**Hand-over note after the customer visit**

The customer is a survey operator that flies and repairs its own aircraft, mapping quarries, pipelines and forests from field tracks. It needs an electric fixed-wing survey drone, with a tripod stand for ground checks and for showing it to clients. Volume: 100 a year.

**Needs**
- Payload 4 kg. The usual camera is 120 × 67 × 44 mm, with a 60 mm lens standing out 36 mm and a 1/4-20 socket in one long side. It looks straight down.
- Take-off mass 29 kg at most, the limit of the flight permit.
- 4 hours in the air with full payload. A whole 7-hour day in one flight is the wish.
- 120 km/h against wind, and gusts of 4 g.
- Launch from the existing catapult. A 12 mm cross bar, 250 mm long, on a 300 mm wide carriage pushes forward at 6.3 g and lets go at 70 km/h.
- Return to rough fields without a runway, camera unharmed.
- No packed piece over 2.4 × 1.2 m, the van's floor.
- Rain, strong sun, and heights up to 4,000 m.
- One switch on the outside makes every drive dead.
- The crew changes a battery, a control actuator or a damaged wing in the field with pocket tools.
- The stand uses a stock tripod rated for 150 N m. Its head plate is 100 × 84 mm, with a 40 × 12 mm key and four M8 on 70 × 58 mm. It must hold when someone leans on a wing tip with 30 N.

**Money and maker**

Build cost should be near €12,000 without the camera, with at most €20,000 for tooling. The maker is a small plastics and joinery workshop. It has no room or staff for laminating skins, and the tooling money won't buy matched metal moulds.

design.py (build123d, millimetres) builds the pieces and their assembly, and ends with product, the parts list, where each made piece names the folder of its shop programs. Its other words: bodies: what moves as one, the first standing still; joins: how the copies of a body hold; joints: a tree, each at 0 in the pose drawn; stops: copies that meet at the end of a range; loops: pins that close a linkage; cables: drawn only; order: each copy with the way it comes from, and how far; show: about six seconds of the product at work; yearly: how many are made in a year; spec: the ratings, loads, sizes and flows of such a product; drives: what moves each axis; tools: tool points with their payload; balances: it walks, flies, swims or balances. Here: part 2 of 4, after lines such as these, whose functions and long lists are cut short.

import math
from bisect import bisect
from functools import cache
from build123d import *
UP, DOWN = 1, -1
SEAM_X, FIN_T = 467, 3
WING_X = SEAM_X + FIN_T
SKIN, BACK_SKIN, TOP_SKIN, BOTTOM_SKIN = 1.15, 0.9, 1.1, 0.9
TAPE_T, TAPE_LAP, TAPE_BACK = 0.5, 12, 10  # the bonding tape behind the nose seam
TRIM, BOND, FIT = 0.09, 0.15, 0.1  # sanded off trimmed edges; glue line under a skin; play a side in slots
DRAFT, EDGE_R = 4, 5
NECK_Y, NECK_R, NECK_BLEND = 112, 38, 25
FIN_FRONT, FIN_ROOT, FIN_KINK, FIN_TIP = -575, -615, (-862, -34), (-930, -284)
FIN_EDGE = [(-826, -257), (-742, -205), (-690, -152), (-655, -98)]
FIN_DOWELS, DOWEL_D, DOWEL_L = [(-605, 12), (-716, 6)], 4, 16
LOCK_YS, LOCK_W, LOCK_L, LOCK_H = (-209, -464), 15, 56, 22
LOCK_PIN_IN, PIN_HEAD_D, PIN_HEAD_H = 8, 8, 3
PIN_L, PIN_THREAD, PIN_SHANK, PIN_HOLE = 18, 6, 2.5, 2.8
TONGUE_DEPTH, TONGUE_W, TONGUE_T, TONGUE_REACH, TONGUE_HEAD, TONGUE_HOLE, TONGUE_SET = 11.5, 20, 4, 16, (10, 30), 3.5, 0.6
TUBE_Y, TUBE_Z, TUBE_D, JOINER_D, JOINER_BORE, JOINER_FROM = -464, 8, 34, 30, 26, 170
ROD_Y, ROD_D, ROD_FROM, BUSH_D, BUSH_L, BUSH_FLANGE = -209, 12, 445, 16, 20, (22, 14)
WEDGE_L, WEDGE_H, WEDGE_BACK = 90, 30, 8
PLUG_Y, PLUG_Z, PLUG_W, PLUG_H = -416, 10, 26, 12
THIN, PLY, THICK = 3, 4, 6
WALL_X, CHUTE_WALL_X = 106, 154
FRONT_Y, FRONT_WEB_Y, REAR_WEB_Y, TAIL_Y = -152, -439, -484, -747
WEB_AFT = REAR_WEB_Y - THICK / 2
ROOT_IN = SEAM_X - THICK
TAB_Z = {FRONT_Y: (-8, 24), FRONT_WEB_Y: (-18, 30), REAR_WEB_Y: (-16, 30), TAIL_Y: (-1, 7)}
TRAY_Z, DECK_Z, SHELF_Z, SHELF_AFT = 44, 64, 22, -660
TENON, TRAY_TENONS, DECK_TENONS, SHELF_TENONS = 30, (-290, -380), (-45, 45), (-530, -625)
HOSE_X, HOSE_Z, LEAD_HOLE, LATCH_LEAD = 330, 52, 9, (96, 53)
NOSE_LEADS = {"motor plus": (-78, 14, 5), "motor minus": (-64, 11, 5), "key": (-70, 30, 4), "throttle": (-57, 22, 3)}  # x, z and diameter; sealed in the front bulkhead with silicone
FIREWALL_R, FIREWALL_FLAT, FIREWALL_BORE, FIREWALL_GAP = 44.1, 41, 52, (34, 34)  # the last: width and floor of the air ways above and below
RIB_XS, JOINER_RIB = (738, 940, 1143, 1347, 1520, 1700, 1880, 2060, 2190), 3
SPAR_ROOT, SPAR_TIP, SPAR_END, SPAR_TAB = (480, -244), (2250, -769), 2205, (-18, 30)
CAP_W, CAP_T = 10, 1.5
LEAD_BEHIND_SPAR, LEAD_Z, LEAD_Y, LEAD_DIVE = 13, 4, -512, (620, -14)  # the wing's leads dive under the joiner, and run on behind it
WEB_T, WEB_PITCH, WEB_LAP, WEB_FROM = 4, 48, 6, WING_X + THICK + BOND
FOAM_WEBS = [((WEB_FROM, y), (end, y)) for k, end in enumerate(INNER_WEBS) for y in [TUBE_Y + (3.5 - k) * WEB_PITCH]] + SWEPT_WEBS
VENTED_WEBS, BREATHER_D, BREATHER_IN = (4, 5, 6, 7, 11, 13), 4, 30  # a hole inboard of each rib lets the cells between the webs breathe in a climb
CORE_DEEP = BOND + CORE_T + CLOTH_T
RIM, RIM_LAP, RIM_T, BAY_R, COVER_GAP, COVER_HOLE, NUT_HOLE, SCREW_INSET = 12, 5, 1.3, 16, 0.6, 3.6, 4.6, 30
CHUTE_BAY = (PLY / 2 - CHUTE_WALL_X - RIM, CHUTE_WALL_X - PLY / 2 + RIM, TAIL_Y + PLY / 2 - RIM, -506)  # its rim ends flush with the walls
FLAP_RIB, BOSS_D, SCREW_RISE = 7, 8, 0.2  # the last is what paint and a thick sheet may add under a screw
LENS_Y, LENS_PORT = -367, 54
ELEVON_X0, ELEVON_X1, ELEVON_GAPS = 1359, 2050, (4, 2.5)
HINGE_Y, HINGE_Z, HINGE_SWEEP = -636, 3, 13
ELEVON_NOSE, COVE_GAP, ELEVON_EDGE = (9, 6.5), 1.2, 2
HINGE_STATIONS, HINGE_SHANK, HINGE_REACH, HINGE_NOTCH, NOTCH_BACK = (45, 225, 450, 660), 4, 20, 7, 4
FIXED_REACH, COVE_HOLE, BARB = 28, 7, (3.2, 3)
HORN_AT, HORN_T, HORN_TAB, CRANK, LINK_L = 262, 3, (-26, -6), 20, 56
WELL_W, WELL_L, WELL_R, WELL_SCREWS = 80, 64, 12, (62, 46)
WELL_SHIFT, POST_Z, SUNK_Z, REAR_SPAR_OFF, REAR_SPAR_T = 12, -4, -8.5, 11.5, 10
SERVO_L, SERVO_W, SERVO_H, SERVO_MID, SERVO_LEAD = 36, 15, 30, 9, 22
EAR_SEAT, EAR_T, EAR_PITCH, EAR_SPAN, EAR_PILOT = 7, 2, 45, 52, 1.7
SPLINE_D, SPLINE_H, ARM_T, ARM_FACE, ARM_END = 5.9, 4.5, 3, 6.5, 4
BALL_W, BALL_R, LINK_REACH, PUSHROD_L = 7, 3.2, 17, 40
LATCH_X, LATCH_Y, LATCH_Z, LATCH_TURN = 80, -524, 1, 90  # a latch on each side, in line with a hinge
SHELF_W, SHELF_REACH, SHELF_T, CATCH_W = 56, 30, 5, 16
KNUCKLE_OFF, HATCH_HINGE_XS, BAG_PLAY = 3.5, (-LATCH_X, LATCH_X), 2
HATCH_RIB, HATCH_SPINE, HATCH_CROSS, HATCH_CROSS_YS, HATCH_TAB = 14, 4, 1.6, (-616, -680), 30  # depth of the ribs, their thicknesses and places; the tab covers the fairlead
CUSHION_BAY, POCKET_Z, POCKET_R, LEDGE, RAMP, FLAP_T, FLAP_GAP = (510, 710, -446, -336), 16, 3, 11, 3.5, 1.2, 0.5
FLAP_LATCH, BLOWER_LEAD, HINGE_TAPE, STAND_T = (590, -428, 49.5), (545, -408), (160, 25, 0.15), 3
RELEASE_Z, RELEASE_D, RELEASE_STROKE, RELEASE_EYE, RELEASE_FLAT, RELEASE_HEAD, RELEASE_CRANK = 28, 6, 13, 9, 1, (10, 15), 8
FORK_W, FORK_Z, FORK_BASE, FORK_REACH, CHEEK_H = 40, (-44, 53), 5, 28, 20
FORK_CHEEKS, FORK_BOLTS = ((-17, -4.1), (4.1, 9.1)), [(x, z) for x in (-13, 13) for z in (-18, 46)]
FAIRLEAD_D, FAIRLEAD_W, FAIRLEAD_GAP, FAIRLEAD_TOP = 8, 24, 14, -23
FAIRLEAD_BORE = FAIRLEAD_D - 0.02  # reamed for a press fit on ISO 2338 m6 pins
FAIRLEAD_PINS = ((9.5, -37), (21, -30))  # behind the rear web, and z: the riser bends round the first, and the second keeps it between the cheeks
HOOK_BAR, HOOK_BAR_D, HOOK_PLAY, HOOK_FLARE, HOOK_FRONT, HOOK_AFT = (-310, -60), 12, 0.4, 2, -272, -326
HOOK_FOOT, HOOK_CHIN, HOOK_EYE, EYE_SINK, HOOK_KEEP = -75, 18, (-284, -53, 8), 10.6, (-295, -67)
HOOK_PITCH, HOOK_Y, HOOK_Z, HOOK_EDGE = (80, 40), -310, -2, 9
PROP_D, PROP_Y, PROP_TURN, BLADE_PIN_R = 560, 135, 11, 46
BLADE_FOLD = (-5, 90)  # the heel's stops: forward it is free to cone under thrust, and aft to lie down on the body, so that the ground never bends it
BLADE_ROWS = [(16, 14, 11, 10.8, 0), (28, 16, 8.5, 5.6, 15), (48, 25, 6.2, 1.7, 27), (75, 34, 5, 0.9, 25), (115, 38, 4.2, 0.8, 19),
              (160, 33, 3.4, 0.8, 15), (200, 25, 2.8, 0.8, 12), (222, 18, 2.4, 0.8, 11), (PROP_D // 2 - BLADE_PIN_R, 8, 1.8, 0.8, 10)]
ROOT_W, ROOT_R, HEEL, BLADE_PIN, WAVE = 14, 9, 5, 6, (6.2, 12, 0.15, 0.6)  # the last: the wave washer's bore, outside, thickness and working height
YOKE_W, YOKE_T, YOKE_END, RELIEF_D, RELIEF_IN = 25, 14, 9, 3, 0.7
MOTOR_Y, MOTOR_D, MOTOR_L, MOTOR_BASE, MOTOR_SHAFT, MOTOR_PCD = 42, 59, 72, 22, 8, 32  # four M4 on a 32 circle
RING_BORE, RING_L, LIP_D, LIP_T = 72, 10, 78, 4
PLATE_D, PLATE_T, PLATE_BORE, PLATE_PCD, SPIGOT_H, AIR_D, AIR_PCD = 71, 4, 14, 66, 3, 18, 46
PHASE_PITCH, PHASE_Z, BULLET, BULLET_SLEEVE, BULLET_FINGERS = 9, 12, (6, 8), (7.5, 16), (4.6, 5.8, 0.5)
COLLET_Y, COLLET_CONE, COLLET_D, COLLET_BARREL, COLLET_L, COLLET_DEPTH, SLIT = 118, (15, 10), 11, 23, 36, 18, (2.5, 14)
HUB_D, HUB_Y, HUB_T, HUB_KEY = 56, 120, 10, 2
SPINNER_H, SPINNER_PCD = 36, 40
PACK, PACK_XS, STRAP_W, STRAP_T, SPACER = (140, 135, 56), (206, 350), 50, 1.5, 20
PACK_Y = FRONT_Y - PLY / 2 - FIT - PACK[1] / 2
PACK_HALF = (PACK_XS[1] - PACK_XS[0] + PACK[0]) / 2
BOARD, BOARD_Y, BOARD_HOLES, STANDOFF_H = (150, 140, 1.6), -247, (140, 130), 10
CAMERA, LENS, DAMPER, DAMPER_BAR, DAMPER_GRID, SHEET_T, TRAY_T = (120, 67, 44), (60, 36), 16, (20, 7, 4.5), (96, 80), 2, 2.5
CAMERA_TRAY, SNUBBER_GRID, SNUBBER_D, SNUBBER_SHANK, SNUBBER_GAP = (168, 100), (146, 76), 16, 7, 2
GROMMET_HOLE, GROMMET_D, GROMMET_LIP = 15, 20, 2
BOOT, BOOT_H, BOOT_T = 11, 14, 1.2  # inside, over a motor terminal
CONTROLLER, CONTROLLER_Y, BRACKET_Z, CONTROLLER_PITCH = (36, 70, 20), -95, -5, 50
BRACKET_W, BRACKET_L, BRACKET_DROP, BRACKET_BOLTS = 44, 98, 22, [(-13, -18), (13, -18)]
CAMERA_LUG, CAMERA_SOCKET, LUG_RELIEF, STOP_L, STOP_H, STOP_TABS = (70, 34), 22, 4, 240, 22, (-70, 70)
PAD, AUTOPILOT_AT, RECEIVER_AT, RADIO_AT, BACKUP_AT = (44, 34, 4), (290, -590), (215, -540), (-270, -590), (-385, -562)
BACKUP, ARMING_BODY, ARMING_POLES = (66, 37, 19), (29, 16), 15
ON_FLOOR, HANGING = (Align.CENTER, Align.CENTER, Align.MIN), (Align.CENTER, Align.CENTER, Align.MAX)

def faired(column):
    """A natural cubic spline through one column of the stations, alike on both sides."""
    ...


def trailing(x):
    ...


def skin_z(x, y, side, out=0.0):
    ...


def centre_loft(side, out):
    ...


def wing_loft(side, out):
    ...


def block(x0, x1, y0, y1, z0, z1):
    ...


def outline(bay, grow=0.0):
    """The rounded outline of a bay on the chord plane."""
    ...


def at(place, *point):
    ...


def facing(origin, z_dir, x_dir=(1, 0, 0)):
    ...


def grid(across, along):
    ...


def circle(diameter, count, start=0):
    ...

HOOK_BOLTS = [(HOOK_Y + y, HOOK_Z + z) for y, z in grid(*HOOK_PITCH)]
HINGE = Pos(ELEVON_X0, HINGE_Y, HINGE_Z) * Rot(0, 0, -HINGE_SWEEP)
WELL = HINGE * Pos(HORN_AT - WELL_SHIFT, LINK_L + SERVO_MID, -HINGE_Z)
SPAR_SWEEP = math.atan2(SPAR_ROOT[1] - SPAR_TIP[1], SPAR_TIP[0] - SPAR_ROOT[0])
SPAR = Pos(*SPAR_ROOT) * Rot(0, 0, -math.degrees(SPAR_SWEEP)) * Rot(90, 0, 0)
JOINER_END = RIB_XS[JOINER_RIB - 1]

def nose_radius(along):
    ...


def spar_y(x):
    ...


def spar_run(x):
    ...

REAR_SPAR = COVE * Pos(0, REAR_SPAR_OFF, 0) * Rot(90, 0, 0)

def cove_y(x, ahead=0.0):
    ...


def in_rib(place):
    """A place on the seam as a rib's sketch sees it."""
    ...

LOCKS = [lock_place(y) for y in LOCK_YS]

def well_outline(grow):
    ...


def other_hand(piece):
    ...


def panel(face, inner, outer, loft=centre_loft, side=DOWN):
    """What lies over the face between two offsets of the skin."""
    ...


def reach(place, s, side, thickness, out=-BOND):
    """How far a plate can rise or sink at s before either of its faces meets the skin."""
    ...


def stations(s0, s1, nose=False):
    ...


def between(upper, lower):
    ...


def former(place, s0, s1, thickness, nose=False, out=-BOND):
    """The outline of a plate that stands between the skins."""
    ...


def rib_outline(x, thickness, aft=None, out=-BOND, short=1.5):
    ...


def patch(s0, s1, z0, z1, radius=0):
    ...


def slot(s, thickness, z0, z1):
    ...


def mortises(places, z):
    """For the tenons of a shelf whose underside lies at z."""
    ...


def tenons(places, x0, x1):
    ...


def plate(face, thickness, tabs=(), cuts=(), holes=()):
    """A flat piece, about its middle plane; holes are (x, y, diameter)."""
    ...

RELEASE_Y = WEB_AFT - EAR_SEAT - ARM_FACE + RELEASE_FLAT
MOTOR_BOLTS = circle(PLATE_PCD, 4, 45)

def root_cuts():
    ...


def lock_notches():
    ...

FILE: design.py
def make_root_rib():
    webs = [slot(y, THICK if y == REAR_WEB_Y else PLY + FIT, z0 - FIT, z1 + FIT) for y, (z0, z1) in TAB_Z.items()]
    light = [patch(-390, -250, -20, 32, 16), patch(-590, -502, -24, 10, 12), patch(-700, -652, -14, 14, 12)]  # the facing and the fin close them
    return plate(rib_outline(SEAM_X - THICK / 2, THICK), THICK, (), [*webs, *light, *mortises(TRAY_TENONS, TRAY_Z), *mortises(SHELF_TENONS, SHELF_Z), *root_cuts(), *lock_notches()],
                 [(TUBE_Y, TUBE_Z, TUBE_D + 2 * FIT), (ROD_Y, TUBE_Z, BUSH_D + 2 * FIT), *((y, z, DOWEL_D + FIT) for y, z in FIN_DOWELS)])


def make_root_facing():
    """Fills the seam ahead of the fin."""
    return plate(rib_outline(SEAM_X + FIN_T / 2, FIN_T, FIN_FRONT + BOND, SKIN), FIN_T, (), [*root_cuts(), *lock_notches()], [(TUBE_Y, TUBE_Z, JOINER_D + 1), (ROD_Y, TUBE_Z, ROD_D + 1)])


PACK_MID = sum(PACK_XS) / 2
STOP_Y = PACK_Y - PACK[1] / 2 - SPACER - PLY / 2


def make_battery_tray():
    strap = [patch(PACK_MID + way * PACK_HALF, PACK_MID + way * (PACK_HALF + 4.5), PACK_Y - STRAP_W / 2 - FIT, PACK_Y + STRAP_W / 2 + FIT) for way in (1, -1)]
    light = [patch(x - 55, x + 55, y0, y1, 12) for x in PACK_XS for y0, y1 in ((-205, -172), (-285, -240))] + [patch(126, 443, -423, -330, 20)]
    round_lock = patch(WING_X - LOCK_W - 1, WING_X, LOCK_YS[0] - LOCK_L / 2 - 8, FRONT_Y)
    return plate(patch(WALL_X + PLY / 2, ROOT_IN, FRONT_WEB_Y + PLY / 2, FRONT_Y - PLY / 2), PLY, tenons(TRAY_TENONS, WALL_X - PLY / 2, SEAM_X),
                 [*mortises([PACK_MID + x for x in STOP_TABS], STOP_Y - PLY / 2), *strap, *light, round_lock])


def make_battery_stop():
    return plate(patch(-STOP_L / 2, STOP_L / 2, -STOP_H, 0), PLY, [patch(x - TENON / 2, x + TENON / 2, -1, PLY) for x in STOP_TABS])


def make_battery_spacer():
    """Stiff foam, put in behind the packs once they are slid forward; put ahead of them, it balances a nose-heavy payload."""
    return plate(patch(-STOP_L / 2, STOP_L / 2, FIT - SPACER / 2, SPACER / 2 - FIT, 2), SPACER)


BOARD_POSTS = [(x, y + BOARD_Y) for x, y in grid(*BOARD_HOLES)]
DAMPERS, SNUBBERS = ([(x, y + LENS_Y) for x, y in grid(*pitches)] for pitches in (DAMPER_GRID, SNUBBER_GRID))


def make_payload_deck():
    return plate(patch(PLY / 2 - WALL_X, WALL_X - PLY / 2, FRONT_WEB_Y + PLY / 2, FRONT_Y - PLY / 2), PLY,
                 [patch(x - TENON / 2, x + TENON / 2, FRONT_WEB_Y - PLY / 2, FRONT_Y + PLY / 2) for x in DECK_TENONS], [patch(-52, 52, -295, -178, 12), patch(-32, 32, -415, -320, 12)],
                 [*((x, y, 3.4) for x, y in BOARD_POSTS), *((x, y, 4.5) for x, y in DAMPERS + SNUBBERS)])


def make_avionics_shelf():
    return plate(patch(CHUTE_WALL_X + PLY / 2, ROOT_IN, SHELF_AFT, WEB_AFT), PLY, tenons(SHELF_TENONS, CHUTE_WALL_X - PLY / 2, SEAM_X),
                 [patch(255, 440, -532, -499, 10), patch(335, 445, -648, -590, 12), patch(170, 238, -648, -575, 12)])


def lap_z(x):
    return round(0.4 * faired(3)(x))


def rib_t(x):
    return THICK if x == JOINER_END else THIN


def crossing(through, thickness, sweep=SPAR_SWEEP):
    """The width of a slot in a plate "through" thick, for one that crosses it at a sweep."""
    return thickness / math.cos(sweep) + through * math.tan(sweep)


def lead_y(x):
    return min(LEAD_Y, spar_y(x) - LEAD_BEHIND_SPAR)


SPAR_FOOT = spar_run(WING_X + THICK + FIT) + CAP_W / 2 * math.tan(SPAR_SWEEP)


def cap_line(side, depth):
    return [(s, reach(SPAR, s, side, CAP_W) - side * depth) for s in stations(SPAR_FOOT, spar_run(SPAR_END))]


def make_main_spar():
    """Tenoned into the root rib, and tied to the joiner's outer end by the wedge."""
    return plate(between(cap_line(UP, CAP_T + FIT), cap_line(DOWN, CAP_T + FIT)), PLY, [patch(spar_run(WING_X + 1), SPAR_FOOT + 1, *SPAR_TAB)],
                 [slot(spar_run(x), crossing(PLY, rib_t(x)), lap_z(x), 150) for x in RIB_XS])


def make_upper_spar_cap():
    return plate(between(cap_line(UP, 0), cap_line(UP, CAP_T)), CAP_W)


def make_lower_spar_cap():
    return plate(between(cap_line(DOWN, CAP_T), cap_line(DOWN, 0)), CAP_W)


WEDGE = Pos(JOINER_END - THICK / 2 - FIT - WEDGE_L / 2, TUBE_Y, TUBE_Z)
WEDGE_DEEP = spar_y(WEDGE.position.X) - (PLY / 2 + FIT) / math.cos(SPAR_SWEEP) - TUBE_Y


def make_joiner_wedge():
    """Bonded between the spar's web and the joiner, which lies in its groove: with the root rib it takes the wing's bending, 450 N in a gust."""
    slant = WEDGE_L / 2 * math.tan(SPAR_SWEEP)
    with BuildPart() as part:
        with BuildSketch():
            Polygon((-WEDGE_L / 2, WEDGE_BACK), (WEDGE_L / 2, WEDGE_BACK), (WEDGE_L / 2, WEDGE_DEEP - slant), (-WEDGE_L / 2, WEDGE_DEEP + slant), align=None)
        extrude(amount=WEDGE_H / 2, both=True)
        Cylinder(JOINER_D / 2 + FIT, WEDGE_L, rotation=(0, 90, 0), mode=Mode.SUBTRACT)
    return part.part


def web_sweep(line):
    (x0, y0), (x1, y1) = line
    return math.atan2(y0 - y1, x1 - x0)


def web_place(line):
    return Pos(*line[0]) * Rot(0, 0, -math.degrees(web_sweep(line))) * Rot(90, 0, 0)


def web_laps(line):
    """Where a foam web crosses the ribs: x, y, and the level up to which the rib is notched."""
    (x0, y0), (x1, _) = line
    places = [(x, y0 - (x - x0) * math.tan(web_sweep(line))) for x in RIB_XS if x0 < x < x1]
    return [(x, y, round(min(skin_z(x, y, DOWN) + WEB_LAP, (skin_z(x, y, UP) + skin_z(x, y, DOWN)) / 2))) for x, y in places]


def make_foam_web(number):
    line = FOAM_WEBS[number - 1]
    (x0, y0), (_, y1), sweep = *line, web_sweep(line)
    run = lambda x: (x - x0) / math.cos(sweep)
    cuts = [slot(run(x), crossing(WEB_T, rib_t(x), sweep), z, 150) for x, _, z in web_laps(line)]
    if CUSHION_BAY[2] < y0 < CUSHION_BAY[3]:  # it carries the pocket's floor
        cuts.append(patch(run(CUSHION_BAY[0] - LEDGE - RAMP), run(CUSHION_BAY[1] + LEDGE + RAMP), POCKET_Z - TOP_SKIN - BOND, 150))
    if y1 < ROD_Y < y0:
        middle, half = (y0 - ROD_Y) / math.sin(sweep), (ROD_D + WEB_T + 2) / 2 / math.sin(sweep)
        cuts.append(patch(middle - half, middle + half, TUBE_Z - ROD_D / 2 - 1, TUBE_Z + ROD_D / 2 + 1, 2))
    holes = [(run(LEAD_DIVE[0]), LEAD_DIVE[1], LEAD_HOLE + 1)] * (LEAD_Y < y0 < PLUG_Y)
    if number in VENTED_WEBS:
        holes += [(run(x - BREATHER_IN), 0, BREATHER_D) for x, _, _ in web_laps(line)]
    return plate(former(web_place(line), 0, math.dist(*line), WEB_T, out=-FIT / 2), WEB_T, (), cuts, holes)


HINGE_SEATS = [((REAR_SPAR.inverse() * HINGE * Pos(s, nose_radius(s) + COVE_GAP + REAR_SPAR_OFF, 0)).position.X, HINGE_Z) for s in HINGE_STATIONS]


def make_rear_spar():
    s0, s1 = ((x - REAR_SPAR.position.X) / Plane(REAR_SPAR).x_dir.X for x in (RIB_XS[3] + THIN, RIB_XS[7] - THIN))
    return plate(former(REAR_SPAR, s0, s1, REAR_SPAR_T), REAR_SPAR_T, holes=[(*seat, HINGE_SHANK + 2 * FIT) for seat in HINGE_SEATS])


def make_wing_root_rib():
    spar = slot(spar_y(WING_X + THICK / 2), crossing(THICK, PLY), SPAR_TAB[0] - FIT, SPAR_TAB[1] + FIT)
    tongues = [in_rib(place) * slot(0, TONGUE_W, -TONGUE_DEPTH - TONGUE_T / 2 - BOND, -TONGUE_DEPTH + TONGUE_T / 2 + BOND) for place in LOCKS]
    return plate(rib_outline(WING_X + THICK / 2, THICK), THICK, (), [spar, *root_cuts(), *tongues],
                 [(TUBE_Y, TUBE_Z, JOINER_D + 2 * FIT), (ROD_Y, TUBE_Z, ROD_D + 2 * FIT), *((y, z, DOWEL_D + 3 * FIT) for y, z in FIN_DOWELS)])


def make_wing_rib(number):
    x = RIB_XS[number - 1]
    thickness, y = rib_t(x), spar_y(x)
    aft = cove_y(x - thickness / 2, REAR_SPAR_OFF + REAR_SPAR_T / 2) if ELEVON_X0 < x < ELEVON_X1 else trailing(x) + 15
    cuts, holes = [slot(y, crossing(thickness, PLY), -100, lap_z(x) + FIT)], [(lead_y(x), LEAD_Z, LEAD_HOLE)]
    for side in (UP, DOWN):
        floor = side * (min(side * reach(SPAR, spar_run(x) + s, side, CAP_W) for s in (-5, 5)) - CAP_T - FIT)
        cuts.append(slot(y, crossing(thickness, CAP_W), floor, side * 150))
    cuts += [slot(web_y, crossing(thickness, WEB_T, web_sweep(line)), -100, z + FIT) for line in FOAM_WEBS for rib_x, web_y, z in web_laps(line) if rib_x == x]
    if x <= JOINER_END:
        holes.append((TUBE_Y, TUBE_Z, JOINER_D + 2 * FIT))
    nose = []
    if number == 1:  # it reaches in under the tape, to hold the incidence rod
        nose.append(rib_outline(x, thickness, ROD_Y, -2 * BOND - TAPE_T, TAPE_BACK / 2))
        holes.append((ROD_Y, TUBE_Z, ROD_D + 2 * FIT))
    return plate(rib_outline(x, thickness, aft, short=TAPE_BACK + 1), thickness, nose, cuts, holes)


# ======== Wing joint and fins

def make_fin():
    x = SEAM_X + FIN_T / 2
    top = [(y, skin_z(x, y, UP, SKIN)) for y in stations(trailing(x) + 3, FIN_FRONT)[::4]]
    belly = [(y, skin_z(x, y, DOWN, SKIN)) for y in (FIN_ROOT, FIN_FRONT)]
    with BuildSketch() as sketch:
        with BuildLine():
            Spline(*top)
            Polyline(top[-1], FIN_KINK, FIN_TIP)
            Spline(FIN_TIP, *FIN_EDGE, belly[0])
            Polyline(*belly, top[0])
        make_face()
        fillet(sketch.vertices().sort_by_distance((*belly[0], 0))[0], 10)
        fillet(sketch.vertices().sort_by_distance((*FIN_TIP, 0))[0], 2)
    return plate(sketch.face(), FIN_T, holes=[(y, z, DOWEL_D + FIT) for y, z in FIN_DOWELS])


def make_lock_block():
    with BuildPart() as part:
        with Locations((-LOCK_W / 2, 0)):
            Box(LOCK_W, LOCK_L, LOCK_H, align=HANGING)
        fillet(part.edges().filter_by(Axis.Z).group_by(Axis.X)[0], 2)
        with Locations((-LOCK_W / 2, 0, -TONGUE_DEPTH)):
            Box(LOCK_W, TONGUE_W + 0.8, TONGUE_T + 0.6, mode=Mode.SUBTRACT)
        chamfer(part.faces().sort_by(Axis.X)[-1].inner_wires()[0].edges(), 1)
        with Locations((-LOCK_PIN_IN, 0)):
            CounterBoreHole(PIN_HOLE / 2, PIN_HEAD_D / 2 + 0.25, PIN_HEAD_H)
            Cylinder(2.5, TONGUE_DEPTH, align=HANGING, mode=Mode.SUBTRACT)  # for an M4 heat-set insert
    return part.part


def make_tongue():
    """Floats in its slot, and is bonded with the wing pinned to the master jig: so it takes up the scatter of the wing's root rib"""
    head = THICK + TONGUE_SET
    with BuildSketch() as sketch:
        add(patch(-TONGUE_REACH, head + 1, -TONGUE_W / 2, TONGUE_W / 2))
        chamfer(sketch.vertices().group_by(Axis.X)[0], 3)
        add(patch(head, head + TONGUE_HEAD[0], -TONGUE_HEAD[1] / 2, TONGUE_HEAD[1] / 2, 2))
    return plate(sketch.face(), TONGUE_T, holes=[(-LOCK_PIN_IN, 0, TONGUE_HOLE)])


def turned(points):
    """A piece of revolution about z, from its outline of (diameter, z)."""
    with BuildPart() as part:
        with BuildSketch(Plane.XZ):
            Polygon(*[(d / 2, z) for d, z in points], align=None)
        revolve(axis=Axis.Z)
    return part.part


def groove(diameter, z, width):
    return turned([(diameter, z), (diameter + 4, z), (diameter + 4, z + width), (diameter, z + width)])


PIN_SLOT, PIN_RELIEF = (1.5, 1.2), (3, 1.5)
PIN_LINE = [(1, -PIN_L), (PIN_SHANK, 1.5 - PIN_L), (PIN_SHANK, -PIN_THREAD), (3, -PIN_THREAD), (4, 0.5 - PIN_THREAD), (4, 0), (PIN_HEAD_D, 0), (PIN_HEAD_D, PIN_HEAD_H)]


def make_retaining_pin():
    """M4 under its head. The plain shank keeps the wing from sliding off its joiner: 200 N in flight, against 2 kN in shear"""
    with BuildPart() as part:
        add(turned([(0, -PIN_L), *PIN_LINE, (0, PIN_HEAD_H)]))
        add(groove(PIN_RELIEF[0], -PIN_RELIEF[1], PIN_RELIEF[1]), mode=Mode.SUBTRACT)
        with Locations((0, 0, PIN_HEAD_H)):
            Box(PIN_SLOT[0], PIN_HEAD_D, PIN_SLOT[1], align=HANGING, mode=Mode.SUBTRACT)
    return part.part


BUSH_LINE = [(BUSH_D - 1, BUSH_L), (BUSH_D, BUSH_L - 0.5), (BUSH_D, BUSH_FLANGE[1]), (BUSH_FLANGE[0], BUSH_FLANGE[1]), (BUSH_FLANGE[0], 0)]
BUSH_BORE = [(ROD_D + 2 * FIT + 2, BUSH_L), (ROD_D + 2 * FIT, BUSH_L - 1), (ROD_D + 2 * FIT, 0)]


def make_rod_bush():
    return turned(BUSH_LINE + BUSH_BORE[::-1])


def tube(outside, bore, length):
    return turned([(bore, 0), (outside - 1, 0), (outside, 0.5), (outside, length - 0.5), (outside - 1, length), (bore, length)])


def make_carry_through_tube():
    return tube(TUBE_D, JOINER_D + 2 * FIT, 2 * SEAM_X)


def make_joiner():
    return tube(JOINER_D, JOINER_BORE, JOINER_END + THICK / 2 - JOINER_FROM)


def make_incidence_rod():
    return tube(ROD_D, 8, RIB_XS[0] + THIN / 2 - ROD_FROM)


def make_wing_socket():
    with BuildPart() as part:
        Box(PLUG_W, PLUG_H, 21, align=HANGING)
        with Locations((0, 0, -FIN_T - THICK)):
            Box(PLUG_W + 10, PLUG_H + 6, 2, align=HANGING)
        with BuildSketch():
            Trapezoid(20.4, 7.4, 80)
        extrude(amount=-8, mode=Mode.SUBTRACT)
    return part.part


def make_wing_plug():
    with BuildPart() as part:
        Box(PLUG_W, PLUG_H, 20, align=ON_FLOOR)
        with Locations((0, 0, THICK)):
            Box(PLUG_W + 10, PLUG_H + 6, 2, align=ON_FLOOR)
        with BuildSketch():
            Trapezoid(20, 7, 80)
        extrude(amount=-7)
    return part.part


def make_launch_hook():
    """The catapult's carriage pushes in its throat with 900 N. A front leg of the harness is spliced into its eye, and pulls with up to 1200 N"""
    (y, z), jaw = HOOK_BAR, (HOOK_BAR_D + HOOK_PLAY) / 2
    with BuildSketch() as sketch:
        Polygon((HOOK_FRONT, HOOK_Z), (HOOK_AFT, HOOK_Z), (HOOK_AFT, HOOK_FOOT), (HOOK_FRONT - HOOK_CHIN, HOOK_FOOT), (HOOK_FRONT, HOOK_FOOT + HOOK_CHIN), align=None)
        with Locations((HOOK_Y, HOOK_Z)):
            Rectangle(*(pitch + 2 * HOOK_EDGE for pitch in HOOK_PITCH))
        fillet(sketch.vertices(), 4)
        with Locations((HOOK_Y, HOOK_Z + 2)):
            RectangleRounded(HOOK_PITCH[0] - 2 * HOOK_EDGE, HOOK_PITCH[1] - 6, 10, mode=Mode.SUBTRACT)
        with Locations((y - 20, z)):
            SlotCenterToCenter(40, 2 * jaw, mode=Mode.SUBTRACT)
        chamfer(sketch.vertices().filter_by(lambda v: abs(v.X - HOOK_AFT) < 0.01 and abs(abs(v.Y - z) - jaw) < 0.01), HOOK_FLARE)
    with BuildPart() as part:
        add(plate(sketch.face(), PLY, holes=[(*HOOK_KEEP, 4.5), *((y, z, 4.5) for y, z in HOOK_BOLTS)]))
        with Locations(*[facing((*HOOK_EYE[:2], way * PLY / 2), (0, 0, way)) for way in (1, -1)]):
            CounterSinkHole(HOOK_EYE[2] / 2, EYE_SINK / 2, PLY, 90)
    return part.part


# ======== Elevons

def elevon_plan():
    """The ends run fore and aft; in the hinge's axes."""
    corners = [(x, y, 0) for x, ys in ((ELEVON_X0 + ELEVON_GAPS[0], (-500, -1000)), (ELEVON_X1 - ELEVON_GAPS[1], (-1000, -500))) for y in ys]
    return [tuple(at(HINGE.inverse(), *corner))[:2] for corner in corners]


def elevon_section(s):
    (s0, c0), (s1, c1) = (tuple(at(HINGE.inverse(), x, trailing(x) - 2, 0))[:2] for x in (ELEVON_X0, ELEVON_X1))
    y, r = c0 + (c1 - c0) * (s - s0) / (s1 - s0), nose_radius(s)
    tail = [Vector(s, y, way * ELEVON_EDGE / 2 - HINGE_Z) for way in (1, -1)]
    angles = [math.atan2(p.Z, p.Y) - way * math.acos(r / math.hypot(p.Y, p.Z)) for p, way in zip(tail, (1, -1))]
    top, bottom = (Vector(s, r * math.cos(a), r * math.sin(a)) for a in angles)
    return Wire([Edge.make_three_point_arc(top, (s, r, 0), bottom), Edge.make_line(bottom, tail[1]), Edge.make_line(*tail[::-1]), Edge.make_line(tail[0], top)])


def elevon_blank():
    return Solid.make_loft([elevon_section(s) for s in (-20, 240, 500, 750)])


@cache
def make_right_elevon():
    with BuildPart() as part:
        add(elevon_blank())
        with BuildSketch():
            Polygon(*elevon_plan(), align=None)
        extrude(amount=20, both=True, mode=Mode.INTERSECT)
        with BuildSketch():
            with Locations(*[(s, 15 - NOTCH_BACK) for s in HINGE_STATIONS]):
                RectangleRounded(HINGE_NOTCH, 30, 1.5)
        extrude(amount=20, both=True, mode=Mode.SUBTRACT)
        with Locations(*[facing((s, 0, 0), (0, -1, 0)) for s in HINGE_STATIONS]):
            Cylinder(HINGE_SHANK / 2 + FIT, HINGE_REACH + 1, align=ON_FLOOR, mode=Mode.SUBTRACT)
        with BuildSketch():
            with Locations((HORN_AT, sum(HORN_TAB) / 2)):
                SlotCenterToCenter(HORN_TAB[1] - HORN_TAB[0], HORN_T + 2 * FIT, rotation=90)
        extrude(amount=20, dir=(0, 0, -1), mode=Mode.SUBTRACT)
    return part.part


def make_left_elevon():
    return other_hand(make_right_elevon())


def make_horn():
    aft, front = HORN_TAB
    with BuildSketch() as sketch:
        Polygon((front, 0), (aft, 0), (aft, -9), (-3, -CRANK - 5), (5, -CRANK - 5), (5, -CRANK + 3), (front, -10), align=None)
        fillet(sketch.vertices().filter_by(lambda v: v.Y < -12), 3)
    return plate(sketch.face(), HORN_T, holes=[(0, -CRANK, 3)])


def make_fixed_hinge_point():
    """Its point finds the hole in the rear spar, and its barbs carry the epoxy in and key in it."""
    root, pitch = BARB
    barbs = [point for k in (4, 3, 2, 1) for z in [FIXED_REACH - k * pitch - 2] for point in ((HINGE_SHANK, z), (root, z + pitch / 2), (HINGE_SHANK, z + pitch / 2))]
    with BuildPart() as part:
        add(facing((0, 0, 0), (0, 1, 0)) * turned([(0, 3), (HINGE_SHANK, 3), *barbs, (HINGE_SHANK, FIXED_REACH - 2), (1, FIXED_REACH), (0, FIXED_REACH)]))
        with Locations(*[(way * 1.6, 1.7, 0) for way in (1, -1)]):
            Box(1.2, 4.4, 2)
        with Locations(*[facing((way * 1.6, 0, 0), (1, 0, 0), (0, 1, 0)) for way in (1, -1)]):
            Cylinder(2.2, 1.2)
        Cylinder(0.6, 3, rotation=(0, 90, 0))
    return part.part


def make_moving_hinge_point():
    with BuildPart() as part:
        with Locations(facing((0, -3.5, 0), (0, -1, 0))):
            Cylinder(HINGE_SHANK / 2, HINGE_REACH - 3.5, align=ON_FLOOR)
        with Locations((0, -2.5, 0)):
            Box(1.8, 3, 2.6)
        Cylinder(2.2, 1.8, rotation=(0, 90, 0))
        Cylinder(0.65, 3, rotation=(0, 90, 0), mode=Mode.SUBTRACT)
    return part.part


WELL_POSTS = [WELL * Pos(x, y) for x, y in grid(*WELL_SCREWS)]
ELEVON_SERVO = HINGE * facing((HORN_AT + HORN_T / 2 - ARM_FACE, LINK_L, 0), (1, 0, 0), (0, 1, 0))


@cache
def make_right_servo_frame():
    """Bonded to the top skin; its four posts take heat-set inserts"""
    with BuildPart() as part:
        add(panel(well_outline(-2), -BOND - 2, -BOND, wing_loft, UP))
        add(panel(well_outline(-2.2).cut(well_outline(-5.5)).face(), -BOND - 6.5, -1, wing_loft, UP))
        for post in WELL_POSTS:
            with Locations(post * Pos(0, 0, POST_Z)):
                Cylinder(BOSS_D / 2, skin_z(post.position.X, post.position.Y, UP, -BOND - 1) - POST_Z, align=ON_FLOOR)
                Cylinder(2, 7, align=ON_FLOOR, mode=Mode.SUBTRACT)
    return part.part


def make_left_servo_frame():
    return other_hand(make_right_servo_frame())


@cache
def make_right_servo_cover():
    """Flush in the well; it carries the servo on two posts"""
    with BuildPart() as part:
        add(panel(well_outline(-0.4), -0.8, BOTTOM_SKIN, wing_loft))
        for post in WELL_POSTS:
            with Locations(post * Pos(0, 0, POST_Z)):
                Cylinder(5, POST_Z - skin_z(post.position.X, post.position.Y, DOWN, 0.3), align=HANGING)
        for way in (1, -1):
            ear = ELEVON_SERVO * Pos(SERVO_MID + way * EAR_PITCH / 2, 0, -EAR_SEAT - 4)
            drop = HINGE_Z - skin_z(ear.position.X, ear.position.Y, DOWN, 0.3)
            with Locations(ear * Pos(0, (5 - drop) / 2, 0)):
                Box(8, 5 + drop, 8)
            with Locations(ear):
                Hole(EAR_PILOT / 2, 4)
        with Locations(*[post * facing((0, 0, SUNK_Z), (0, 0, -1)) for post in WELL_POSTS]):
            add(turned([(0, 8), (6.8, 8), (6.8, 0.04), (3.4, -1.66), (3.4, -6), (0, -6)]), mode=Mode.SUBTRACT)  # ISO 10642 M3
        with Locations(HINGE * Pos(HORN_AT + BALL_W / 2, LINK_L - 2, -HINGE_Z - 10)):
            Box(HORN_T + BALL_W + 2, 32, 12, mode=Mode.SUBTRACT)
    return part.part


def make_left_servo_cover():
    return other_hand(make_right_servo_cover())


# ======== Servo, arm and links

def make_servo_case():
    with BuildPart() as part:
        with Locations((SERVO_MID, 0)):
            Box(SERVO_L, SERVO_W, SERVO_H, align=HANGING)
        fillet(part.edges().filter_by(Axis.Z), 1.5)
        with BuildSketch(Plane.XY.offset(-EAR_SEAT)):
            with Locations((SERVO_MID, 0)):
                RectangleRounded(EAR_SPAN, SERVO_W - 3, 2)
                with GridLocations(EAR_PITCH, 1, 2, 1):
                    Circle(1.2, mode=Mode.SUBTRACT)
        extrude(amount=EAR_T)
        Hole(SPLINE_D / 2 + 0.03, 6)
    return part.part


def make_servo_output():
    return turned([(0, -5.95), (SPLINE_D, -5.95), (SPLINE_D, SPLINE_H), (3, SPLINE_H), (3, -1.5), (0, -1.5)])


def make_servo_arm(radius):
    with BuildPart() as part:
        with BuildSketch(Plane.XY.offset(ARM_FACE)):
            Circle(5)
            with Locations((radius, 0)):
                Circle(ARM_END)
            make_hull()
        extrude(amount=-ARM_T)
        with Locations((0, 0, 1)):
            Cylinder(4.6, ARM_FACE - 1, align=ON_FLOOR)
        Cylinder(SPLINE_D / 2, SPLINE_H, align=ON_FLOOR, mode=Mode.SUBTRACT)
        Hole(1.6, 10)
        with Locations((radius, 0)):
            Hole(1.5, 10)
    return part.part


def make_link_ball():
    with BuildPart() as part:
        Sphere(BALL_R)
        Cylinder(2.2, BALL_W)
        Hole(1.55, BALL_W)
    return part.part


def make_ball_link():
    with BuildPart() as part:
        Cylinder(4.5, 3.6)
        with Locations(facing((3.8, 0, 0), (1, 0, 0), (0, 1, 0))):
            Cylinder(2.75, LINK_REACH - 3.8, align=ON_FLOOR)
        Sphere(BALL_R + 0.04, mode=Mode.SUBTRACT)
        with Locations(facing((LINK_REACH, 0, 0), (1, 0, 0), (0, 1, 0))):
            Cylinder(1.5, 11, align=HANGING, mode=Mode.SUBTRACT)
    return part.part


# ======== Recovery gear

LEAF_Z = KNUCKLE_OFF - BOND


def hinge_leaf(way, knuckles):
    with BuildPart() as part:
        with Locations((0, way * 10.5, LEAF_Z)):
            Box(20, 15, 1.6, align=HANGING)
        for x, width in knuckles:
            with Locations((x, 0, 0)):
                Cylinder(2.5, width, rotation=(0, 90, 0))
            with Locations((x, way * 2, LEAF_Z - 1)):
                Box(width, 3, 2)
    return part.part


def make_fixed_hinge_leaf():
    with BuildPart() as part:
        add(hinge_leaf(-1, ((-7, 6), (7, 6))))
        Cylinder(1, 10, rotation=(0, 90, 0))
    return part.part


def make_moving_hinge_leaf():
    with BuildPart() as part:
        add(hinge_leaf(1, ((0, 7.8),)))
        Cylinder(1.05, 10, rotation=(0, 90, 0), mode=Mode.SUBTRACT)
    return part.part


FORK_BORE = WEB_AFT - RELEASE_Y
CHEEKS = [(x0, x1, RELEASE_Z - CHEEK_H / 2, RELEASE_Z + CHEEK_H / 2) for x0, x1 in FORK_CHEEKS] + [(way * FAIRLEAD_GAP / 2, way * FAIRLEAD_W / 2, FORK_Z[0], FAIRLEAD_TOP) for way in (1, -1)]

def make_riser_fork():
    """Its upper cheeks hold the release pin. Its lower ones, at the skin, are the fairlead: the riser runs clear of shell and rim up to 55 degrees forward."""
    with BuildPart() as part:
        with BuildSketch():
            add(patch(-FORK_W / 2, FORK_W / 2, *FORK_Z, 5))
            with Locations(*FORK_BOLTS):
                Circle(2.25, mode=Mode.SUBTRACT)
        extrude(amount=FORK_BASE)
        with BuildSketch():
            add([patch(*cheek, 1) for cheek in CHEEKS])
        extrude(amount=FORK_REACH)
        with Locations(facing((0, RELEASE_Z, FORK_BORE), (1, 0, 0), (0, 1, 0))):
            Hole(RELEASE_D / 2, FORK_W)
        with Locations(*[facing((0, z, behind), (1, 0, 0), (0, 1, 0)) for behind, z in FAIRLEAD_PINS]):
            Hole(FAIRLEAD_BORE / 2, FORK_W)
    return part.part


RELEASE_L = FORK_CHEEKS[1][1] - FORK_CHEEKS[0][0] - 0.5
RELEASE_LINE = [(RELEASE_D - 2.05, RELEASE_L), (RELEASE_D - 0.05, RELEASE_L - 1), (RELEASE_D - 0.05, 0), (RELEASE_HEAD[0], 0), (RELEASE_HEAD[0], -RELEASE_HEAD[1])]
RELEASE_COLLAR = 2


def make_release_pin():
    with BuildPart() as part:
        add(turned([(0, RELEASE_L), *RELEASE_LINE, (0, -RELEASE_HEAD[1])]))
        add(block(RELEASE_FLAT, 10, -10, 10, -20, -RELEASE_COLLAR), mode=Mode.SUBTRACT)
        with Locations(facing((0, 0, -RELEASE_EYE), (1, 0, 0), (0, 1, 0))):
            Hole(1.5, 10)  # M3
    return part.part


RISER_T, RISER_Z, CLOTH_FRONT = 2, -20, LATCH_Y - SHELF_REACH - 6


def make_riser():
    """The harness's aft leg, aramid webbing for 8 kN, as it is packed: from its soft eye round the release pin down between the fairlead's pins, and back to the bag. It holds shut the ring release where the three legs meet."""
    y, z, r = WEB_AFT - FAIRLEAD_PINS[1][0], FAIRLEAD_PINS[1][1], FAIRLEAD_D / 2 + FIT
    with BuildPart() as part:
        with BuildSketch(Plane.YZ):
            with Locations((y, z)):
                Circle(r + RISER_T)
                Circle(r, mode=Mode.SUBTRACT)
                Rectangle(4 * r, 2 * r, align=(Align.CENTER, Align.MIN), mode=Mode.SUBTRACT)
            add(patch(y + r, y + r + RISER_T, z, RELEASE_Z))
            with Locations((RELEASE_Y, RELEASE_Z)):
                Circle(RELEASE_D / 2 + RISER_T)
                Circle(RELEASE_D / 2, mode=Mode.SUBTRACT)
            add(patch(y - r - RISER_T, y - r, z, RISER_Z))
            add(patch(CLOTH_FRONT, y - r, RISER_Z, RISER_Z + RISER_T))
            add(patch(CLOTH_FRONT, CLOTH_FRONT + RISER_T, RISER_Z, RISER_Z + 30))
        extrude(amount=FORK_CHEEKS[1][0] - FIT, both=True)
    return part.part


def make_parachute():
    """Smaller all round than the rim's opening, with which the bay's walls are flush."""
    x0, x1, y0, _ = CHUTE_BAY
    face = patch(x0 + RIM + BAG_PLAY, x1 - RIM - BAG_PLAY, y0 + RIM + BAG_PLAY, CLOTH_FRONT, 20)
    with BuildPart() as part:
        add([Solid.extrude(face, (0, 0, side * 100)).intersect(centre_loft(side, out)).solid() for side, out in ((UP, -CORE_DEEP - FIT), (DOWN, -HATCH_RIB - 0.3))])
    return part.part


@cache
def make_right_air_cushion():
    """Folded between the pocket's floor and the flap's ribs, round the latch."""
    x, y, _ = FLAP_LATCH
    with BuildSketch(Plane.XY.offset(POCKET_Z + FIT)) as plan:
        add(outline(CUSHION_BAY, -EDGE_R))
        with Locations((x + SERVO_MID, y)):
            RectangleRounded(SHELF_W + 20, 2 * (CRANK + ARM_END + 12), 8, mode=Mode.SUBTRACT)
    with BuildPart() as part:
        extrude(plan.sketch, amount=100)
        add(wing_loft(UP, -FLAP_RIB - 0.3), mode=Mode.INTERSECT)
    return part.part


def make_left_air_cushion():
    return other_hand(make_right_air_cushion())


# ======== Propeller drive

RING_D = 2 * (NECK_R - 0.25)
RING_LINE = [(RING_D, 0), (RING_D, RING_L), (LIP_D, RING_L), (LIP_D, RING_L + LIP_T)]
RING_INSIDE = [(RING_BORE + 1, RING_L + LIP_T), (RING_BORE, RING_L + LIP_T - 0.5), (RING_BORE, 0)]


def make_neck_ring():
    """The lip of the neck's open mouth: the cooling air enters between it and the motor's can. It carries no load"""
    return turned(RING_LINE + RING_INSIDE)


PLATE_LINE = [(FIREWALL_BORE - 1.1, -SPIGOT_H), (FIREWALL_BORE - 0.1, 0.5 - SPIGOT_H), (FIREWALL_BORE - 0.1, 0), (PLATE_D, 0), (PLATE_D, PLATE_T)]
PLATE_HOLES = {3.4: MOTOR_BOLTS, 4.5: circle(MOTOR_PCD, 4, 45), AIR_D: circle(AIR_PCD, 4)}


def make_motor_plate():
    """It passes through the neck's mouth with the motor, and its spigot centres it in the firewall"""
    with BuildPart() as part:
        add(turned([(PLATE_BORE, -SPIGOT_H), *PLATE_LINE, (PLATE_BORE, PLATE_T)]))
        for diameter, places in PLATE_HOLES.items():
            with Locations(*places):
                Hole(diameter / 2, 10)
    return part.part


def make_motor_stator():
    with BuildPart() as part:
        add(turned([(MOTOR_SHAFT + 0.06, 0), (44, 0), (44, MOTOR_BASE + 3), (50, MOTOR_BASE + 3), (50, MOTOR_L - 6), (MOTOR_SHAFT + 0.06, MOTOR_L - 6)]))
        with Locations(*PLATE_HOLES[4.5]):
            Hole(2, 7)
    return part.part


def make_motor_rotor():
    end = COLLET_Y + COLLET_DEPTH - 0.5 - MOTOR_Y
    return turned([(0, -1.1), (11, -1.1), (11, -0.05), (MOTOR_SHAFT, -0.05), (MOTOR_SHAFT, MOTOR_L - 5.95), (12, MOTOR_L - 5.95), (12, MOTOR_L - 4), (51, MOTOR_L - 4), (51, MOTOR_BASE + 1),
                   (MOTOR_D, MOTOR_BASE + 1), (MOTOR_D, MOTOR_L - 3), (MOTOR_D - 6, MOTOR_L), (MOTOR_SHAFT, MOTOR_L), (MOTOR_SHAFT, end), (0, end)])


def make_phase_plug():
    """Hollow, and slit into four fingers whose crowns spring against the socket: it goes in with about 25 N."""
    (d, length), (sleeve, grip), (bore, neck, slit) = BULLET, BULLET_SLEEVE, BULLET_FINGERS
    with BuildPart() as part:
        add(turned([(0, 0), (bore, 0), (bore, -length), (d - 0.6, -length), (d + GRIP, 1 - length), (d + GRIP, -length / 2), (neck, 0.5 - length / 2), (neck, 0), (sleeve, 0), (sleeve, grip), (0, grip)]))
        with Locations((0, 0, -0.5)):
            with PolarLocations(0, 2, angular_range=180):
                Box(slit, sleeve, length, align=HANGING, mode=Mode.SUBTRACT)
    return part.part


COLLET_RELIEF = (6.2, 2.5)
COLLET_LINE = [(6.4, COLLET_L), (8, COLLET_L - 0.8), (8, COLLET_BARREL), (COLLET_D - 1.05, COLLET_BARREL), (COLLET_D - 0.05, COLLET_BARREL - 0.5), (COLLET_D - 0.05, COLLET_CONE[1]), (COLLET_CONE[0], 0)]


def make_collet():
    """M8 at its tip. The nut draws its slit cone into the hub, and so shut on the shaft"""
    with BuildPart() as part:
        add(turned([(0, COLLET_L), *COLLET_LINE, (MOTOR_SHAFT, 0), (MOTOR_SHAFT, COLLET_DEPTH), (MOTOR_SHAFT - 0.2, COLLET_DEPTH), (MOTOR_SHAFT - 0.2, COLLET_DEPTH + 0.6), (0, COLLET_DEPTH + 2)]))
        add(groove(COLLET_RELIEF[0], COLLET_BARREL, COLLET_RELIEF[1]), mode=Mode.SUBTRACT)
        Box(SLIT[0], 20, SLIT[1], align=ON_FLOOR, mode=Mode.SUBTRACT)
    return part.part


CONE_SLOPE = (COLLET_CONE[0] - COLLET_D + 0.05) / COLLET_CONE[1]
HUB_MOUTH = COLLET_CONE[0] - CONE_SLOPE * (HUB_Y - COLLET_Y)
HUB_BORE = [(HUB_MOUTH, 0), (COLLET_D + 0.1, (HUB_MOUTH - COLLET_D - 0.1) / CONE_SLOPE), (COLLET_D + 0.1, HUB_T)]
HUB_LINE = [(HUB_D - 1, 0), (HUB_D, 0.5), (HUB_D, HUB_T)]


def make_hub():
    with BuildPart() as part:
        add(turned(HUB_LINE + HUB_BORE[::-1]))
        with Locations((0, 0, HUB_T)):
            Box(HUB_D + 2, YOKE_W + FIT, HUB_KEY, align=HANGING, mode=Mode.SUBTRACT)  # keys the yoke
        with Locations(*circle(SPINNER_PCD, 2, 90)):
            Hole(1.5, HUB_T + 1)  # M3
    return part.part


FORK_FLOOR = BLADE_PIN_R - ROOT_R - 0.03
FORK_GAP = ROOT_W + WAVE[3]
RELIEFS = grid(2 * (FORK_FLOOR + RELIEF_IN), FORK_GAP - 2 * RELIEF_IN)


def make_yoke():
    with BuildPart() as part:
        with BuildSketch():
            RectangleRounded(2 * (BLADE_PIN_R + YOKE_END), YOKE_W, 1.5)
            Circle(COLLET_D / 2, mode=Mode.SUBTRACT)
            with GridLocations(2 * FORK_FLOOR + 20, 1, 2, 1):
                Rectangle(20, FORK_GAP, mode=Mode.SUBTRACT)
            with Locations(*RELIEFS):
                Circle(RELIEF_D / 2, mode=Mode.SUBTRACT)
        extrude(amount=YOKE_T / 2, both=True)
        with Locations(*[facing((way * BLADE_PIN_R, 0, 0), (0, 1, 0)) for way in (1, -1)]):
            Hole(BLADE_PIN / 2 + 0.05, YOKE_W)
    return part.part


def blade_section(x, width, thickness, land, angle):
    """The back is cambered and the thrust face nearly flat; the leading edge lies at -z."""
    faces = []
    for way, share in ((1, 0.75), (-1, 0.25)):
        points = []
        for k in range(9):
            u = k / 8
            z, swell = width * (u - 0.5), 4 * u * (1 - u) * (1.3 - 0.6 * u)
            points.append(Vector(x, way * (land / 2 + share * (thickness - land) * swell) - z * math.tan(math.radians(angle)), z))
        faces.append(points)
    back, face = faces
    return Wire([Edge.make_spline(back, parameters=list(range(9))), Edge.make_line(back[-1], face[-1]), Edge.make_spline(face[::-1], parameters=list(range(9))), Edge.make_line(face[0], back[0])])


def make_blade():
    """The plies lie square to the pivot; at full speed the eye bears 1.8 kN, and 35 MPa at its bore."""
    start, _, _, land, _ = BLADE_ROWS[0]
    stops = [Vector(ROOT_R, 0).rotate(Axis.Z, 180 + fold) for fold in BLADE_FOLD]
    heels = [stop + Vector(0, way * HEEL).rotate(Axis.Z, fold) for stop, fold, way in zip(stops, BLADE_FOLD, (1, -1))]
    with BuildPart() as part:
        add(Solid.make_loft([blade_section(*row) for row in BLADE_ROWS]))
        with BuildSketch():
            with BuildLine():
                Polyline(stops[0], heels[0], (1 - HEEL, ROOT_R), (HEEL - 1, ROOT_R), (start, land / 2), (start, -land / 2), heels[1], stops[1])
                RadiusArc(stops[1], stops[0], ROOT_R)
            make_face()
            Circle(BLADE_PIN / 2 + 0.05, mode=Mode.SUBTRACT)
        extrude(amount=ROOT_W / 2, both=True)
    return part.part


def make_wave_washer():
    """Pressed from 1.2 to its working height. Its 25 N keep a blade spread against its weight, and the airflow folds it."""
    bore, outside, thickness, high = WAVE
    rise, pitch = high - thickness, (bore + outside) / 2
    line = [(x, rise * math.sin(math.pi * x / pitch) ** 2) for x in (pitch * k / 8 for k in range(-8, 9))]
    with BuildPart() as part:
        extrude(Plane.XZ * between([(x, z + thickness) for x, z in line], line), amount=outside, both=True)
        add(turned([(bore, -1), (outside, -1), (outside, 2), (bore, 2)]), mode=Mode.INTERSECT)
    return part.part


SPINNER_SEAT = 4


def make_spinner():
    def cone(wall):
        with BuildPart() as solid:
            with BuildSketch(Plane.XZ):
                with BuildLine():
                    r, h = HUB_D / 2 - wall, SPINNER_H - 1.3 * wall
                    Spline((r, 0), (0.8 * r, 0.4 * h), (0.45 * r, 0.76 * h), (2, h))
                    Polyline((2, h), (0, h), (0, 0), (r, 0))
                make_face()
            revolve(axis=Axis.Z)
        return solid.part
    with BuildPart() as part:
        with Locations(*circle(SPINNER_PCD, 2, 90)):
            Cylinder(5, SPINNER_H, align=ON_FLOOR)
        add(cone(1), mode=Mode.INTERSECT)
        add(cone(0).cut(cone(2)))
        Box(HUB_D + 2, YOKE_W + 0.6, YOKE_T - HUB_KEY + 0.4, align=ON_FLOOR, mode=Mode.SUBTRACT)
        with Locations(*[(x, y, SPINNER_H) for x, y in circle(SPINNER_PCD, 2, 90)]):
            CounterBoreHole(1.7, 3.1, SPINNER_H - SPINNER_SEAT)
    return part.part


# ======== Equipment

def angle_bracket(plan, width, drop, heel, t):
    """A plate with a lug bent down along its aft edge, whose inner face lies at y = heel; the bend's radius is one thickness."""
    with BuildPart() as part:
        extrude(plan, amount=t)
        with BuildSketch(Plane.YZ):
            with Locations((heel + t, -t)):
                Circle(2 * t)
                Circle(t, mode=Mode.SUBTRACT)
                Rectangle(2 * t, 2 * t, align=(Align.MAX, Align.MIN), mode=Mode.INTERSECT)
            add(patch(heel - t, heel, -drop, -t))
        extrude(amount=width / 2, both=True)
    return part.part


def controller_plan():
    with BuildSketch() as sketch:
        add(patch(-BRACKET_W / 2, BRACKET_W / 2, SHEET_T, BRACKET_L))
        fillet(sketch.vertices().group_by(Axis.Y)[-1], 5)
        with Locations(*[(0, CONTROLLER_Y - FRONT_Y + PLY / 2 + way * CONTROLLER_PITCH / 2) for way in (1, -1)]):
            Circle(1.7, mode=Mode.SUBTRACT)
    return sketch.face()


def make_controller_plate():
    with BuildPart() as part:
        add(angle_bracket(controller_plan(), BRACKET_W, BRACKET_DROP, 0, SHEET_T))
        with Locations(*[facing((x, 0, z - BRACKET_Z), (0, 1, 0)) for x, z in BRACKET_BOLTS]):
            Hole(1.7, 5)
    return part.part


def camera_plan():
    (width, length), lug = CAMERA_TRAY, CAMERA_LUG[0] / 2
    with BuildSketch() as sketch:
        RectangleRounded(width, length, 10)
        add(patch(-lug - LUG_RELIEF, lug + LUG_RELIEF, -length, TRAY_T - CAMERA[1] / 2), mode=Mode.SUBTRACT)
        with Locations(*[(way * (lug + LUG_RELIEF / 2), TRAY_T - CAMERA[1] / 2) for way in (1, -1)]):
            Circle(LUG_RELIEF / 2, mode=Mode.SUBTRACT)
        for pitches, diameter in ((DAMPER_GRID, 4.5), (SNUBBER_GRID, GROMMET_HOLE)):
            with Locations(*grid(*pitches)):
                Circle(diameter / 2, mode=Mode.SUBTRACT)
        with GridLocations(56, 1, 2, 1):
            RectangleRounded(40, 26, 8, mode=Mode.SUBTRACT)
    return sketch.face()


def make_camera_tray():
    """With 4 kg at the catapult's 6.3 g the lug's bend bears 75 MPa."""
    with BuildPart() as part:
        add(angle_bracket(camera_plan(), *CAMERA_LUG, -CAMERA[1] / 2, TRAY_T))
        with Locations(facing((0, -CAMERA[1] / 2, -CAMERA_SOCKET), (0, 1, 0))):
            Hole(3.4, 5)  # for the camera's 1/4-20 screw
    return part.part


def case(size, radius, align=HANGING):
    with BuildPart() as part:
        Box(*size, align=align)
        fillet(part.edges().filter_by(Axis.Z), radius)
    return part.part


def make_camera():
    with BuildPart() as part:
        Box(*CAMERA, align=HANGING)
        fillet(part.edges(), 3)
        with Locations((0, 0, -CAMERA[2])):
            add(turned([(0, 0), (LENS[0], 0), (LENS[0], 8 - LENS[1]), (LENS[0] - 6, 6 - LENS[1]), (LENS[0] - 6, -LENS[1]), (44, -LENS[1]), (38, 3 - LENS[1]), (0, 3 - LENS[1])]))
        with Locations(facing((0, -CAMERA[1] / 2, -CAMERA_SOCKET), (0, 1, 0))):
            Cylinder(6.35 / 2, 6.5, align=ON_FLOOR, mode=Mode.SUBTRACT)  # 1/4-20 UNC
    return part.part


def make_camera_screw():
    return turned([(0, 5), (16, 5), (16, 0), (6.35, 0), (6.35, -7), (0, -7)])


def make_camera_window():
    return turned([(0, 0), (LENS_PORT + 8, 0), (LENS_PORT + 8, -2), (0, -2)])


def make_damper():
    """Loops of wire rope between two tapped bars, which can't part. On four, 4 kg sink 1 mm and swing at 16 Hz; the camera alone swings at 36 Hz, half the propeller's speed in cruise."""
    with BuildPart() as part:
        with Locations(*[facing((way * DAMPER_BAR[0] / 3, 0, DAMPER / 2), (1, 0, 0), (0, 1, 0)) for way in (1, -1)]):
            Torus((DAMPER - DAMPER_BAR[2]) / 2, 0.6)
        with Locations((0, 0, 0), (0, 0, DAMPER - DAMPER_BAR[2])):
            Box(*DAMPER_BAR, align=ON_FLOOR)
        Hole(2, DAMPER + 1)  # M4
    return part.part


SNUBBER_NECK = TRAY_T + 2 * (GROMMET_LIP + SNUBBER_GAP)
SNUBBER_L = DAMPER + TRAY_T + GROMMET_LIP + SNUBBER_GAP
SNUBBER_LINE = [(SNUBBER_SHANK - 0.6, SNUBBER_L), (SNUBBER_SHANK, SNUBBER_L - 0.3), (SNUBBER_SHANK, SNUBBER_L - SNUBBER_NECK), (SNUBBER_D, SNUBBER_L - SNUBBER_NECK), (SNUBBER_D, 0)]


def make_snubber():
    """M4 in both ends. Its neck stands in a grommet of the tray, between its shoulder and a washer, with a gap every way. Beyond 2 g with 4 kg, at launch, canopy opening and landing, the grommets take the load, and the tray moves 3 mm at most."""
    with BuildPart() as part:
        add(turned([(0, SNUBBER_L), *SNUBBER_LINE, (0, 0)]))
        Hole(2, SNUBBER_L)
    return part.part


def make_grommet():
    """One half; the other goes in from the tray's other side."""
    bore, spigot = SNUBBER_SHANK + 2 * SNUBBER_GAP, GROMMET_HOLE - FIT
    return turned([(bore, FIT - TRAY_T / 2), (spigot, FIT - TRAY_T / 2), (spigot, 0), (GROMMET_D, 0), (GROMMET_D, GROMMET_LIP / 2), (GROMMET_D - GROMMET_LIP, GROMMET_LIP), (bore, GROMMET_LIP)])


def make_controller():
    with BuildPart() as part:
        add(case(CONTROLLER, 3, ON_FLOOR))
        with Locations((0, 0, CONTROLLER[2])):
            with GridLocations(5, 1, 6, 1):
                Box(2.5, CONTROLLER[1], 4, align=HANGING, mode=Mode.SUBTRACT)
        with GridLocations(1, CONTROLLER_PITCH, 1, 2):
            Hole(1.5, 5.5)
        with Locations(*[facing((k * PHASE_PITCH, -CONTROLLER[1] / 2, PHASE_Z), (0, -1, 0)) for k in (-1, 0, 1)]):
            Hole(BULLET[0] / 2, BULLET[1] + 0.5)
    return part.part


def make_power_board():
    with BuildPart() as part:
        with BuildSketch():
            RectangleRounded(*BOARD[:2], 3)
            with Locations(*grid(*BOARD_HOLES)):
                Circle(1.6, mode=Mode.SUBTRACT)
        extrude(amount=BOARD[2])
    return part.part


def make_terminal_boot():
    with BuildPart() as part:
        add(case((BOOT + 2 * BOOT_T, BOOT + 2 * BOOT_T, BOOT_H + BOOT_T), BOOT_T, ON_FLOOR))
        Box(BOOT, BOOT, BOOT_H, align=ON_FLOOR, mode=Mode.SUBTRACT)
        Hole(NOSE_LEADS["motor plus"][2] / 2 + FIT, 2 * BOOT_H)
    return part.part


PACK_PLUG_Z, PACK_PLUG_L, GRIP = -44, 36, 0.04


def make_battery():
    with BuildPart() as part:
        Box(*PACK, align=HANGING)
        fillet(part.edges().filter_by(Axis.Y), 3)
        with Locations((0, -PACK[1] / 2, PACK_PLUG_Z)):
            Box(13, 14, 6, mode=Mode.SUBTRACT)  # XT60
    return part.part


def make_battery_plug():
    with BuildPart() as part:
        with Locations((0, -6, 0)):
            Box(16, 12, 8)
        chamfer(part.edges().filter_by(Axis.Y).group_by(Axis.X)[0], 2.5)
        with Locations((0, -(PACK_PLUG_L + 12) / 2, 0)):
            Box(22, PACK_PLUG_L - 12, 14)  # holds the blade fuse
        with Locations((0, 3.4, 0)):
            Box(13 + GRIP, 6.8, 6 + GRIP)
    return part.part


def make_battery_strap():
    with BuildPart() as part:
        with BuildSketch(Plane.XZ):
            add(patch(-PACK_HALF - STRAP_T, PACK_HALF + STRAP_T, -PACK[2] - STRAP_T, PLY + STRAP_T, STRAP_T + 0.2))
            add(patch(-PACK_HALF, PACK_HALF, -PACK[2], PLY), mode=Mode.SUBTRACT)
        extrude(amount=STRAP_W / 2, both=True)
    return part.part


def make_foam_pad():
    return plate(patch(-PAD[0] / 2, PAD[0] / 2, -PAD[1] / 2, PAD[1] / 2, 3), PAD[2])


def make_autopilot():
    with BuildPart() as part:
        add(case((84, 50, 20), 5))
        with Locations((0, 25, -10)):
            Box(32, 12, 10)
    return part.part


def make_satellite_receiver():
    return turned([(0, 0), (54, 0), (54, 10), (46, 14), (0, 14)])


def make_radio():
    with BuildPart() as part:
        add(case((84, 50, 20), 3))
        with Locations(facing((-20, -25, -10), (0, -1, 0))):
            Cylinder(4, 55, align=ON_FLOOR)  # aerial
    return part.part


def make_backup_cell():
    return case(BACKUP, 2)


def make_arming_socket():
    width, depth = ARMING_BODY
    with BuildPart() as part:
        Box(width + 11, depth + 6, 2, align=HANGING)
        with Locations((0, 0, 1.5)):
            Box(width, depth, 14, align=HANGING)
            Box(width - 4, depth - 4, 9, align=HANGING, mode=Mode.SUBTRACT)  # AS150U
    return part.part


def make_arming_key():
    width, depth = ARMING_BODY
    with BuildPart() as part:
        Box(width - 4 + GRIP, depth - 4 + GRIP, 8.5, align=HANGING)
        add(case((width, depth, 16), 3, ON_FLOOR))
    return part.part
